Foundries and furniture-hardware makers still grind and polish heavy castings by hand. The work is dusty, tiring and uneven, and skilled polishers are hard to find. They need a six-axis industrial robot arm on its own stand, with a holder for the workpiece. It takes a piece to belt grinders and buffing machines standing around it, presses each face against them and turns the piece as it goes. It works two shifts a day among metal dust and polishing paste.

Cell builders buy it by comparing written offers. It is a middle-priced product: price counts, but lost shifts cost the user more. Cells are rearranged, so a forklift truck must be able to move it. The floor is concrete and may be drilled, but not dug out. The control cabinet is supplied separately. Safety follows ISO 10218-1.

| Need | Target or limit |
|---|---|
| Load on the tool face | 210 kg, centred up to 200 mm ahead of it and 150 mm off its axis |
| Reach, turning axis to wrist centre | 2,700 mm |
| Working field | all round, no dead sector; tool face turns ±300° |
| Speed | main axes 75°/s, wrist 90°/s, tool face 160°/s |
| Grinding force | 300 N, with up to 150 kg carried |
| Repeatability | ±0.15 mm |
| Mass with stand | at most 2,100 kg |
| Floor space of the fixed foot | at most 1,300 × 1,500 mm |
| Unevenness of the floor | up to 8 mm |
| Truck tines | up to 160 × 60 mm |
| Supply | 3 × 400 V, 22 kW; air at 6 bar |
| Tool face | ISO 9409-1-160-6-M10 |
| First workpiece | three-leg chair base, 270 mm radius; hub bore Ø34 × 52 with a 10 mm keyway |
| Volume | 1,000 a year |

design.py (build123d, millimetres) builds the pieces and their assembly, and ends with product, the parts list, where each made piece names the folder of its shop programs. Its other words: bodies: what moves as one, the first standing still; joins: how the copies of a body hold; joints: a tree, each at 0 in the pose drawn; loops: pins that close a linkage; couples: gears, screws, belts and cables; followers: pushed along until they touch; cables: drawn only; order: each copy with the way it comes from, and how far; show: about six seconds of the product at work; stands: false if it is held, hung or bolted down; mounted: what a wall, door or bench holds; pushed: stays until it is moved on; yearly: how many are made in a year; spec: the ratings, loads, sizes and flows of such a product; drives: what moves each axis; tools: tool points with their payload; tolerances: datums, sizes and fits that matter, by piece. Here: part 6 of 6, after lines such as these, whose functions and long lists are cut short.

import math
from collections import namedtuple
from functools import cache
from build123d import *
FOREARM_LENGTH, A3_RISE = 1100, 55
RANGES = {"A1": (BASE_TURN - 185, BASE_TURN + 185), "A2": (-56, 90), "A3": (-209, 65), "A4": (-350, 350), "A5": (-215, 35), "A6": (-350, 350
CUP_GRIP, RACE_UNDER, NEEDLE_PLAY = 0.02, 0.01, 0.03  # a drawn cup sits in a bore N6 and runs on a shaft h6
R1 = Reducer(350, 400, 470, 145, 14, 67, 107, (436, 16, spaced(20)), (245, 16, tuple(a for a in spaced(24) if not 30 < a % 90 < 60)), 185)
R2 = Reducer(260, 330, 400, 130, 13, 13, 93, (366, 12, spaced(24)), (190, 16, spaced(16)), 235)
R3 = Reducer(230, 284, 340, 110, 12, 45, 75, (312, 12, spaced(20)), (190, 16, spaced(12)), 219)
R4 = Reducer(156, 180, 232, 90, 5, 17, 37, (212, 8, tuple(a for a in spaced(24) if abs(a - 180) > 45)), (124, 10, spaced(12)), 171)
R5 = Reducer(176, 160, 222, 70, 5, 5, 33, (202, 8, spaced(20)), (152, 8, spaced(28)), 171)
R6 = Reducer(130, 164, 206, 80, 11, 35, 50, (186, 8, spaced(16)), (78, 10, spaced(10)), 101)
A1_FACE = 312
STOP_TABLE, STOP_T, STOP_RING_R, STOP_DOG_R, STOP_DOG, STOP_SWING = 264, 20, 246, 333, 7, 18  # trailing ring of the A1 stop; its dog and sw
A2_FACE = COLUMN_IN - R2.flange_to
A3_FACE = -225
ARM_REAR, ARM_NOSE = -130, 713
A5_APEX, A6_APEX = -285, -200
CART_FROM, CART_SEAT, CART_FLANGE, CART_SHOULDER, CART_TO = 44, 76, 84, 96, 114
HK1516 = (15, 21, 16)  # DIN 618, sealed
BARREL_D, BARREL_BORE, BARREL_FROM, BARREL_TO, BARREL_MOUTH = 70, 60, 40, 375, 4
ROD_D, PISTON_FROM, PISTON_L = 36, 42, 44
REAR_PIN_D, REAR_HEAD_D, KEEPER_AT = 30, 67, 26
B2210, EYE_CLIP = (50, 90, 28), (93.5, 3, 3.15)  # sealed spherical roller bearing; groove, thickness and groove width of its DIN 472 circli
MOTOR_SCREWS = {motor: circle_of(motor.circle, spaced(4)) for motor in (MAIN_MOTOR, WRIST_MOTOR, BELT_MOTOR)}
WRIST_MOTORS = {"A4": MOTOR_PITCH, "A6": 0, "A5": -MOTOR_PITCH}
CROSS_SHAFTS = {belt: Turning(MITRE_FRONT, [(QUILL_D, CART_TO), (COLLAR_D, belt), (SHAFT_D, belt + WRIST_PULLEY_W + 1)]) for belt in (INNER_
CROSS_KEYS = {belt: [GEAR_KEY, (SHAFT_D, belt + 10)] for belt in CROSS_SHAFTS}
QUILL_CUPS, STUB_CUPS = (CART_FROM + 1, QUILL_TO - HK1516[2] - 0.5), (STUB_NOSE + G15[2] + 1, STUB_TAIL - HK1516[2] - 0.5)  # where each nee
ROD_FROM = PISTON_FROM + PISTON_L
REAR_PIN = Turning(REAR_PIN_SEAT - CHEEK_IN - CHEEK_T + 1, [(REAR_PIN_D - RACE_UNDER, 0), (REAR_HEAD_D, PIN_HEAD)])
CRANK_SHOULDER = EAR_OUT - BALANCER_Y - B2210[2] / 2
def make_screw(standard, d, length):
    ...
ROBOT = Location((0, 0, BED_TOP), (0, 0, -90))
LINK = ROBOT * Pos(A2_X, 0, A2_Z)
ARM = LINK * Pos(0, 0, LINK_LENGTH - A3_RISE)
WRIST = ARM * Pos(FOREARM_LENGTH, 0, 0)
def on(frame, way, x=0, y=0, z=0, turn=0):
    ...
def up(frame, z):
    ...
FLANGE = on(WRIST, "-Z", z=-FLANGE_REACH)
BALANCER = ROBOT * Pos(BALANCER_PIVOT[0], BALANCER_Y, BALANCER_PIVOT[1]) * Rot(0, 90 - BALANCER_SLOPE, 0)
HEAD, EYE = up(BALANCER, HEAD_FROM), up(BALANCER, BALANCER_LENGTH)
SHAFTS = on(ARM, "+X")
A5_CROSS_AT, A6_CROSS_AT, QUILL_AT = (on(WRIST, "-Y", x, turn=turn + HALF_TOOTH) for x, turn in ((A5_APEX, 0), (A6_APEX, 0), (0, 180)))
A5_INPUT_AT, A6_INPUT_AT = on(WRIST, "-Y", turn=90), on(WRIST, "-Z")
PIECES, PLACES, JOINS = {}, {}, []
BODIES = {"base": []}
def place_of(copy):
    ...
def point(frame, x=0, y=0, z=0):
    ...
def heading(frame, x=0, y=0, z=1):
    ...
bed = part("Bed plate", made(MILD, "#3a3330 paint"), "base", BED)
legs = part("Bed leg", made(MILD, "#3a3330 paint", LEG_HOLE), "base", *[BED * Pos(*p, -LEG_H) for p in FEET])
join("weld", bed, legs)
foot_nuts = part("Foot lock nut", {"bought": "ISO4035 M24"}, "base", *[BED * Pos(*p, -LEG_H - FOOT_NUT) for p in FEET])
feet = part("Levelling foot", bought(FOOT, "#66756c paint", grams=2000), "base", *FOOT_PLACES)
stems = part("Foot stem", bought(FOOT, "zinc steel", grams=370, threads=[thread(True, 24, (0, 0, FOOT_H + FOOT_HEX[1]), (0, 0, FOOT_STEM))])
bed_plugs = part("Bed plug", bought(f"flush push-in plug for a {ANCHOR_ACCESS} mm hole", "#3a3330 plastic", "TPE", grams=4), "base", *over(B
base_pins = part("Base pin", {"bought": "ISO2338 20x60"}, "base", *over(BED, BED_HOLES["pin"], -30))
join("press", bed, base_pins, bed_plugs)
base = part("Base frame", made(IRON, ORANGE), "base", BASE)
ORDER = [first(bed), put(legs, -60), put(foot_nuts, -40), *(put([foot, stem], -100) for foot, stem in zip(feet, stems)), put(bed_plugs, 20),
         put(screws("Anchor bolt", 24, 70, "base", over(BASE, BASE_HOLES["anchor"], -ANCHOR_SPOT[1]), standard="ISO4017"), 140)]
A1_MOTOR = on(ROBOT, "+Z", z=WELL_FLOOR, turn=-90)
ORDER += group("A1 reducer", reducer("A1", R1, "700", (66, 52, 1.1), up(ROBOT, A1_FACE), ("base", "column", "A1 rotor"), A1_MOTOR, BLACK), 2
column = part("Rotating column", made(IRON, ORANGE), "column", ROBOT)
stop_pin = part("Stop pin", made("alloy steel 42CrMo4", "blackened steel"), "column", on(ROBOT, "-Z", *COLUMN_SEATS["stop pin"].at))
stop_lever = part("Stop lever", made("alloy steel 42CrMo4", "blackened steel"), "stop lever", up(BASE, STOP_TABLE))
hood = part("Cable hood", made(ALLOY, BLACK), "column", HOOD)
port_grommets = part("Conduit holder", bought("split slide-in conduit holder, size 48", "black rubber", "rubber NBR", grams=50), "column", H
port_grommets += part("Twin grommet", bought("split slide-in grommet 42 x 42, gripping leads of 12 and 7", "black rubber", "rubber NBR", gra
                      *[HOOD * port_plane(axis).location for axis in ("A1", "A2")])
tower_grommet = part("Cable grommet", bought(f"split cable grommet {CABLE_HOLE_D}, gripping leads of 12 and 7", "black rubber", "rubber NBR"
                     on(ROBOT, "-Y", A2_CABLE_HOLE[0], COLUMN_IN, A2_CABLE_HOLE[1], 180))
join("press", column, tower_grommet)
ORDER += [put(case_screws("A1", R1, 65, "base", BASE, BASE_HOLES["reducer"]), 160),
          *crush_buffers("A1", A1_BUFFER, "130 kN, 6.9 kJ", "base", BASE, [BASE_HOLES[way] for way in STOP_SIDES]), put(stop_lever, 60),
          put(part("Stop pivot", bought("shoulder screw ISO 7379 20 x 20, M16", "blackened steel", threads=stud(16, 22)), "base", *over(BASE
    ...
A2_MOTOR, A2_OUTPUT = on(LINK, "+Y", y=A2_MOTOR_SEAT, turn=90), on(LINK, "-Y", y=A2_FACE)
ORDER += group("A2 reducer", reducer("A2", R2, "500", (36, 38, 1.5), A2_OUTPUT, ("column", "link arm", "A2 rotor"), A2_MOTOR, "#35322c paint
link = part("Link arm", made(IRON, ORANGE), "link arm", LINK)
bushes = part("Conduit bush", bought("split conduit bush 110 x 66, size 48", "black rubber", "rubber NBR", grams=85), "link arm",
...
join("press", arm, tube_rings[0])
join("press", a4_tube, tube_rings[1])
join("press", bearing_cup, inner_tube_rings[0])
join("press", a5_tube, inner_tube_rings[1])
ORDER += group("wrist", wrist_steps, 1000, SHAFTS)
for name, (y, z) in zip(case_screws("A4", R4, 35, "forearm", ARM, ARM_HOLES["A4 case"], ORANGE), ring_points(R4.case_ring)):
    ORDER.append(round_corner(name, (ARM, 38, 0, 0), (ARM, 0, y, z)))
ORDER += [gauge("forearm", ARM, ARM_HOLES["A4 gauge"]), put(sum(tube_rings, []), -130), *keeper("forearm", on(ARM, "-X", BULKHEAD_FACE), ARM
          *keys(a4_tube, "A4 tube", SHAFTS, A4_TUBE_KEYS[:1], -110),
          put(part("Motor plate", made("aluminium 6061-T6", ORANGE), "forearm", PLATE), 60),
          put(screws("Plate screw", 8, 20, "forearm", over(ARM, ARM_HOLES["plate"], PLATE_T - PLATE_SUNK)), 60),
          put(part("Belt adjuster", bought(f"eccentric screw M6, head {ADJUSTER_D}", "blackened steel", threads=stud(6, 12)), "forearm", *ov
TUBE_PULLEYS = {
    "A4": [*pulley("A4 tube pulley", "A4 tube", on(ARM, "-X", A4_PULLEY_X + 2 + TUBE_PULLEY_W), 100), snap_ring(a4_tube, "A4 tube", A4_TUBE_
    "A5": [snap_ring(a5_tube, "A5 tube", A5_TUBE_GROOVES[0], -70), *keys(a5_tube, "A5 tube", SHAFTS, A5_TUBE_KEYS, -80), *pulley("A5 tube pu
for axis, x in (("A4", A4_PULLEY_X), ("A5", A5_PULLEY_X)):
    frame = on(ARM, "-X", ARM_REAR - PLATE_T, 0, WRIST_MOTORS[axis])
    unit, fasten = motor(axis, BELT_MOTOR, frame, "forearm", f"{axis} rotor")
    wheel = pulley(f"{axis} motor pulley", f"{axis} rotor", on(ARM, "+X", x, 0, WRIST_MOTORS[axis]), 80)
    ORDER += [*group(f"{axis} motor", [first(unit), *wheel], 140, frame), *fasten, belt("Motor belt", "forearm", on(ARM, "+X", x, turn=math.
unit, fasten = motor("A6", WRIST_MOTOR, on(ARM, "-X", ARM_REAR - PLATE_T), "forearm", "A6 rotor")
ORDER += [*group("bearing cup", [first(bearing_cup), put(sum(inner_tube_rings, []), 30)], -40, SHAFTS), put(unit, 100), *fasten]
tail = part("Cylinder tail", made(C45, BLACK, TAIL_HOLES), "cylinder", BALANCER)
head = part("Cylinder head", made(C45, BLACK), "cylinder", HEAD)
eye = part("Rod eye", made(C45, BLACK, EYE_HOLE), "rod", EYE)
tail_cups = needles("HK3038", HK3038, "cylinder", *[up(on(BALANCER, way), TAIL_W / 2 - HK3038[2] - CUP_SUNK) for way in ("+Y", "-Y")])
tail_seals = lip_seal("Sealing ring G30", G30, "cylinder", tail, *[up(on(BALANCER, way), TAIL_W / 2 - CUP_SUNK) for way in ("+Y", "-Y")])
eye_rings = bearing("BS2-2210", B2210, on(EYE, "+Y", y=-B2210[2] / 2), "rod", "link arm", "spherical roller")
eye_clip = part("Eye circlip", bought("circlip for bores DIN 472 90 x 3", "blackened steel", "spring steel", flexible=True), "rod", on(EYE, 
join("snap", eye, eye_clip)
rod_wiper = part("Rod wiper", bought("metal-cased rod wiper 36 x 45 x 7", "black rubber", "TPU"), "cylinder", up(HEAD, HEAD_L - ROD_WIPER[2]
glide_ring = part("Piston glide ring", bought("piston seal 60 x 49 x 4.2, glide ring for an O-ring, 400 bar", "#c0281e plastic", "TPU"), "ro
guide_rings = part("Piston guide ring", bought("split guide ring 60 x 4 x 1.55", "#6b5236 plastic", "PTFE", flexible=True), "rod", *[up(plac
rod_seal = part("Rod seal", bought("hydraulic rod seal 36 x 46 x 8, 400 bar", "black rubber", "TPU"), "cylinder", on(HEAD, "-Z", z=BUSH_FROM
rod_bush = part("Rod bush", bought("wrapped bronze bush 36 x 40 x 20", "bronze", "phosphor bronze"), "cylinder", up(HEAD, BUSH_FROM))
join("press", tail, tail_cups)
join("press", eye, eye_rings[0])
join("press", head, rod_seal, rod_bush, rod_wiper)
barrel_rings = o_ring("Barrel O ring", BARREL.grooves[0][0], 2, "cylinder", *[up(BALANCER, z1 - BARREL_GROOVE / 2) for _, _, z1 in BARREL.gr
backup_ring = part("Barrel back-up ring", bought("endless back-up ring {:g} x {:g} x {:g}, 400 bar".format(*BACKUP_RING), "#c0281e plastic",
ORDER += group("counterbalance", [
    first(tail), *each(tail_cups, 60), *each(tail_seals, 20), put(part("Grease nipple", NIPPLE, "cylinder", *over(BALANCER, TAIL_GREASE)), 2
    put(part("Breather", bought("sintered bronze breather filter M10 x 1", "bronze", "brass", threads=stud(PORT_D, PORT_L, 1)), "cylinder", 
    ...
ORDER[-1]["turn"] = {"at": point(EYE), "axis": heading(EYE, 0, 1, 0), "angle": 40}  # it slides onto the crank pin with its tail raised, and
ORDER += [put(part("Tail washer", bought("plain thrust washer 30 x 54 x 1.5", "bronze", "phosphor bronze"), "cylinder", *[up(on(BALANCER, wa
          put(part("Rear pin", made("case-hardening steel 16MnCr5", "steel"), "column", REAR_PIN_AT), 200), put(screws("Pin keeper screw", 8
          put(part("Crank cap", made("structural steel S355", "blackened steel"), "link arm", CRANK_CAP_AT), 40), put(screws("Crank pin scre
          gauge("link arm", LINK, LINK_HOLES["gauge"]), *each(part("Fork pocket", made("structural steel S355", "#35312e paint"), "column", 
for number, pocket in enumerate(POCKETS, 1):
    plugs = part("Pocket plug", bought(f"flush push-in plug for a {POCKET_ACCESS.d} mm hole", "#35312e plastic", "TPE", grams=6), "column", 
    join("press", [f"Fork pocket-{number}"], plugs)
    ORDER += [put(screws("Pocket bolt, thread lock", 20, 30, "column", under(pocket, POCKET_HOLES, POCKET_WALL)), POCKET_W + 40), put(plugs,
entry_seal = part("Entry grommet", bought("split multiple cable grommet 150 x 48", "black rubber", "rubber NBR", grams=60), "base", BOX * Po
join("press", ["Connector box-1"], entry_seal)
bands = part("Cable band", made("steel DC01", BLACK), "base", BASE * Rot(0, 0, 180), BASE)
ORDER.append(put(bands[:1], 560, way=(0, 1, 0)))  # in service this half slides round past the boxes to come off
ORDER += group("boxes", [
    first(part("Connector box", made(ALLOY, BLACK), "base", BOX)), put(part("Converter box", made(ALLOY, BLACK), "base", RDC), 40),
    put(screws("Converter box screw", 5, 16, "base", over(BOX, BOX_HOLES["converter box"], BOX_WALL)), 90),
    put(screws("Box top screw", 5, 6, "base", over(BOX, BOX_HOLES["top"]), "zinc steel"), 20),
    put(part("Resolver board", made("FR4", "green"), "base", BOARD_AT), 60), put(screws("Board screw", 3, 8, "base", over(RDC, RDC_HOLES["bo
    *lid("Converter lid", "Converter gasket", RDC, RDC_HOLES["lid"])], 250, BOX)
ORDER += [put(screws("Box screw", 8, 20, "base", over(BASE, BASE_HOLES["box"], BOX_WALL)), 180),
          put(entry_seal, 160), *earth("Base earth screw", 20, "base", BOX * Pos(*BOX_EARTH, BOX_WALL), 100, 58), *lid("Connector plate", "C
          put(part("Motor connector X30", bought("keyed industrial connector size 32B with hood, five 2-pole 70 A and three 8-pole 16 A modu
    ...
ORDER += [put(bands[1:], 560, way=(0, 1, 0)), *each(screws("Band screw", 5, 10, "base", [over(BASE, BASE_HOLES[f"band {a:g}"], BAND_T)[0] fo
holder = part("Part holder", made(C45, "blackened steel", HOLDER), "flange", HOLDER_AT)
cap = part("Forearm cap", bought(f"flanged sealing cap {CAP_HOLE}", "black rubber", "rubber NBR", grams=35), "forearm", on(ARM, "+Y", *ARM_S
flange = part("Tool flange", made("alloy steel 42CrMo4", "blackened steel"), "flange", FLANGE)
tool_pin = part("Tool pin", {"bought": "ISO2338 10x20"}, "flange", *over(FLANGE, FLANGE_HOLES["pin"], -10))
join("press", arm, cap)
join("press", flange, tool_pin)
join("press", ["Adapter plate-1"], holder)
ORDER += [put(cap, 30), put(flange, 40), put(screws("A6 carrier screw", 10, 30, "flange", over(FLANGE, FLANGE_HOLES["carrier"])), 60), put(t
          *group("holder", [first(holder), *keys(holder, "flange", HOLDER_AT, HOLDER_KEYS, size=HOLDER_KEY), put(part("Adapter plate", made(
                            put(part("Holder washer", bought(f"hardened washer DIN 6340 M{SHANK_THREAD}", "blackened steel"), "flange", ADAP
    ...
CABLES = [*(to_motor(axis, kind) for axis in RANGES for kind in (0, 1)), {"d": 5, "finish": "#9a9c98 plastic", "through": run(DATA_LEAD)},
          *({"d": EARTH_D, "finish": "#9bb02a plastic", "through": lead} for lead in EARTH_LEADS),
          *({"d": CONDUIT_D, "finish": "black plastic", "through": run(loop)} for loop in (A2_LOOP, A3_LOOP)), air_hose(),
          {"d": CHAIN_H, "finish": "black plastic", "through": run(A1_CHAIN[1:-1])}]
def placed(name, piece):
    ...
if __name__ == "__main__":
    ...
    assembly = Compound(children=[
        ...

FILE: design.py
        *placed("Work screw", make_screw("ISO4762", 12, 40)),  # Work screw
    ])


def hinge(name, parent, child, frame, **more):
    return {"name": name, "type": "hinge", "on": parent, "moves": child, "at": point(frame), "axis": heading(frame), **more}


def axis_joint(name, parent, child, frame):
    return hinge(name, parent, child, frame, range=list(RANGES[name]))


def geared(shaft, axis, r, sense=1):
    return {"follows": shaft, "drive": axis, "ratio": sense * r.ratio, "between": [f"{axis} input gear-1", f"{axis} reducer {'case' if r is R5 else 'carrier'}-1"], "unit": True}


def drive(axis, rated, peak, speed, **more):
    return {"joint": axis, "by": [f"{axis} motor stator-1", f"{axis} motor rotor-1"], "rated": rated, "peak": peak, "speed": speed, "brake": True, **more}


def cup_seat(*at, band=(-0.004, 0.008)):
    """A bore N6, about the middle size to which it is drawn."""
    return {"at": list(at), "size": list(band), "ra": 0.8}


def race(*at):
    """A ground journal h6, likewise."""
    return {"at": list(at), "size": [-0.003, RACE_UNDER], "ra": 0.2}


product = {
    "name": "Six-axis industrial robot arm for grinding and polishing, 210 kg, 2,700 mm",
    "yearly": 1000,
    "pieces": PIECES,
    "bodies": BODIES,
    "joins": JOINS,

    "joints": [
        axis_joint("A1", "base", "column", up(ROBOT, A1_FACE)),
        axis_joint("A2", "column", "link arm", on(LINK, "+Y", y=A2_FACE)),
        axis_joint("A3", "link arm", "forearm", on(ARM, "+Y", 0, A3_FACE, A3_RISE)),
        axis_joint("A4", "forearm", "wrist", A4_OUTPUT),
        axis_joint("A5", "wrist", "swing", on(WRIST, "+Y")),
        axis_joint("A6", "swing", "flange", A6_OUTPUT),
        hinge("A1 rotor", "column", "A1 rotor", A1_MOTOR),
        hinge("A2 rotor", "column", "A2 rotor", A2_MOTOR),
        hinge("A3 rotor", "forearm", "A3 rotor", A3_MOTOR),
        hinge("A4 tube", "forearm", "A4 tube", SHAFTS),
        hinge("A4 rotor", "forearm", "A4 rotor", on(ARM, "+X", ARM_REAR, 0, WRIST_MOTORS["A4"])),
        hinge("A5 input", "wrist", "A5 input", A5_INPUT_AT),
        hinge("A5 cross", "wrist", "A5 cross", up(A5_CROSS_AT, CART_SEAT)),
        hinge("A5 tube", "wrist", "A5 tube", on(WRIST, "+X", A5_APEX - CART_SEAT)),
        hinge("A5 rotor", "forearm", "A5 rotor", on(ARM, "+X", ARM_REAR, 0, WRIST_MOTORS["A5"])),
        hinge("A6 input", "swing", "A6 input", up(A6_INPUT_AT, CART_FROM)),
        hinge("A6 quill", "swing", "A6 quill", up(QUILL_AT, CART_SEAT)),
        hinge("A6 cross", "wrist", "A6 cross", up(A6_CROSS_AT, CART_SEAT)),
        hinge("A6 rotor", "wrist", "A6 rotor", on(WRIST, "+X", A5_APEX)),
        hinge("A6 roller", "wrist", "A6 roller", place_of("Roller ring-1")),
        hinge("A5 roller", "wrist", "A5 roller", place_of("Roller ring-2")),
        hinge("A1 stop", "base", "stop lever", place_of(stop_lever[0]), range=[-STOP_SWING, STOP_SWING]),
        hinge("cylinder", "column", "cylinder", on(BALANCER, "+Y")),
        {"name": "rod", "type": "slide", "on": "cylinder", "moves": "rod", "at": point(HEAD), "axis": heading(BALANCER), "range": [BARREL_FROM - PISTON_FROM, BARREL_TO - ROD_FROM]},
    ],
    "loops": [{"between": ["rod", "link arm"], "at": point(EYE), "axis": heading(EYE, 0, 1, 0)}],
    "followers": [{"joint": "A1 stop", "between": stop_lever + stop_pin, "pushed": True}],
    "couples": [
        geared("A1 rotor", "A1", R1), geared("A2 rotor", "A2", R2), geared("A3 rotor", "A3", R3, -1), geared("A4 tube", "A4", R4), geared("A5 input", "A5", R5), geared("A6 input", "A6", R6),
        {"follows": "A4 rotor", "drive": "A4 tube", "between": ["A4 motor pulley-1", "A4 tube pulley-1"], "belt": "Motor belt-1"},
        {"follows": "A5 cross", "drive": "A5 input", "between": ["A5 cross pulley-1", "Input pulley-1"], "belt": "A5 wrist belt-1"},
        {"follows": "A5 tube", "drive": "A5 cross", "ratio": 1, "between": ["Mitre gear bore 30-3", "Mitre gear bore 30-5"]},
        {"follows": "A5 rotor", "drive": "A5 tube", "between": ["A5 motor pulley-1", "A5 tube pulley-1"], "belt": "Motor belt-2"},
        {"follows": "A6 quill", "drive": "A6 input", "ratio": -1, "between": ["Mitre gear bore 30-2", "Mitre gear bore 30-1"]},
        {"follows": "A6 cross", "drive": "A6 quill", "between": ["Cross pulley-1", "Quill pulley-1"], "belt": "A6 wrist belt-1"},
        {"follows": "A6 rotor", "drive": "A6 cross", "ratio": 1, "between": ["Mitre gear bore 15-1", "Mitre gear bore 30-4"]},
    ],
    # Ratings are the motors' standstill torques through their gearing, less about a fifth for losses; A2's is without its counterbalance.
    # The A6 motor turns with A5 as well as with A4
    "drives": [drive("A1", 3800, 9000, 86), drive("A2", 4850, 11500, 84), drive("A3", 4500, 7800, 84), drive("A4", 1200, 2900, 100),
               drive("A5", 1200, 2900, 110, **{"with": "A4"}), drive("A6", 700, 1500, 184, **{"with": "A4"})],
    "tools": [{"on": "Tool flange-1", "at": point(FLANGE), "payload_kg": 210}],
    # Rails, all from the controller's cabinet, which fuses them, and whose stop button and safety gate cut the drives and let the brakes close:
    #   600 V DC link, 40 A, from 3 x 400 V: feeds the six drives, which reach the arm through X30 with the earth wire
    #   24 V, 6 A, brake supply, through X30
    #   24 V, 0.4 A, through X31 and the data lead to the resolver board, which makes 12 V, 0.3 A and 3.3 V, 0.15 A
    # Motors A1 to A3: drives of 16 A, 48 A peak, screened cable 4 x 2.5 + 2 x 1 mm2 from the 70 A modules of X30 to the M40 plug; the pair feeds the brake, 1.1 A, at A2 1.6 A
    # Motors A4 to A6: drives of 6 A, 16 A peak, screened cable 4 x 1.5 + 2 x 0.5 mm2 from the 16 A modules of X30 to the M23 plug; the pair feeds the brake, 0.7 A
    # Resolvers and winding sensors A1 to A6: difference amplifiers at board sockets J3 to J8, screened twisted pairs 4 x 2 x 0.25 mm2 to the resolver plug
    # The motors' screens end on the shells of X30 and their plugs; those of the resolvers and the data lead on their plugs' shells and the board's chassis ring
    "cables": CABLES,
    "order": ORDER,
    "show": [{"move": {"A1": 55, "A2": 28, "A3": 14, "A5": -112}, "seconds": 1.5},
             {"move": {"A2": 34, "A3": 2, "A4": 35, "A6": 240}, "seconds": 1.6},
             {"move": {"A1": -40, "A2": 12, "A3": 30, "A4": -60, "A5": -135, "A6": -120}, "seconds": 2.2},
             {"move": {"A1": 0, "A2": 0, "A3": 0, "A4": 0, "A5": 0, "A6": 0}, "seconds": 1.5}],
    "tolerances": {"Cylinder tail": {"features": [cup_seat(0, 0, 0, band=(-0.008, 0.008))]}, "Rod eye": {"features": [cup_seat(0, 0, 0, band=(-0.018, 0.004))]},
                   "A6 quill": {"features": [cup_seat(0, 0, z + HK1516[2] / 2) for z in QUILL_CUPS]}, "A5 stub shaft": {"features": [cup_seat(0, 0, z + HK1516[2] / 2) for z in STUB_CUPS]},
                   "Rear pin": {"features": [race(REAR_PIN_D / 2, 0, REAR_PIN.start / 2)]}, "Crank pin": {"features": [race(B2210[0] / 2, 0, CRANK_SHOULDER + B2210[2] / 2)]}},
    "stands": False,
    "mounted": feet,  # each on two floor anchors, without which the bed tips at full reach
    "spec": {"grams": 1274000 + 456000, "volts": 400, "watts": 22000},
}
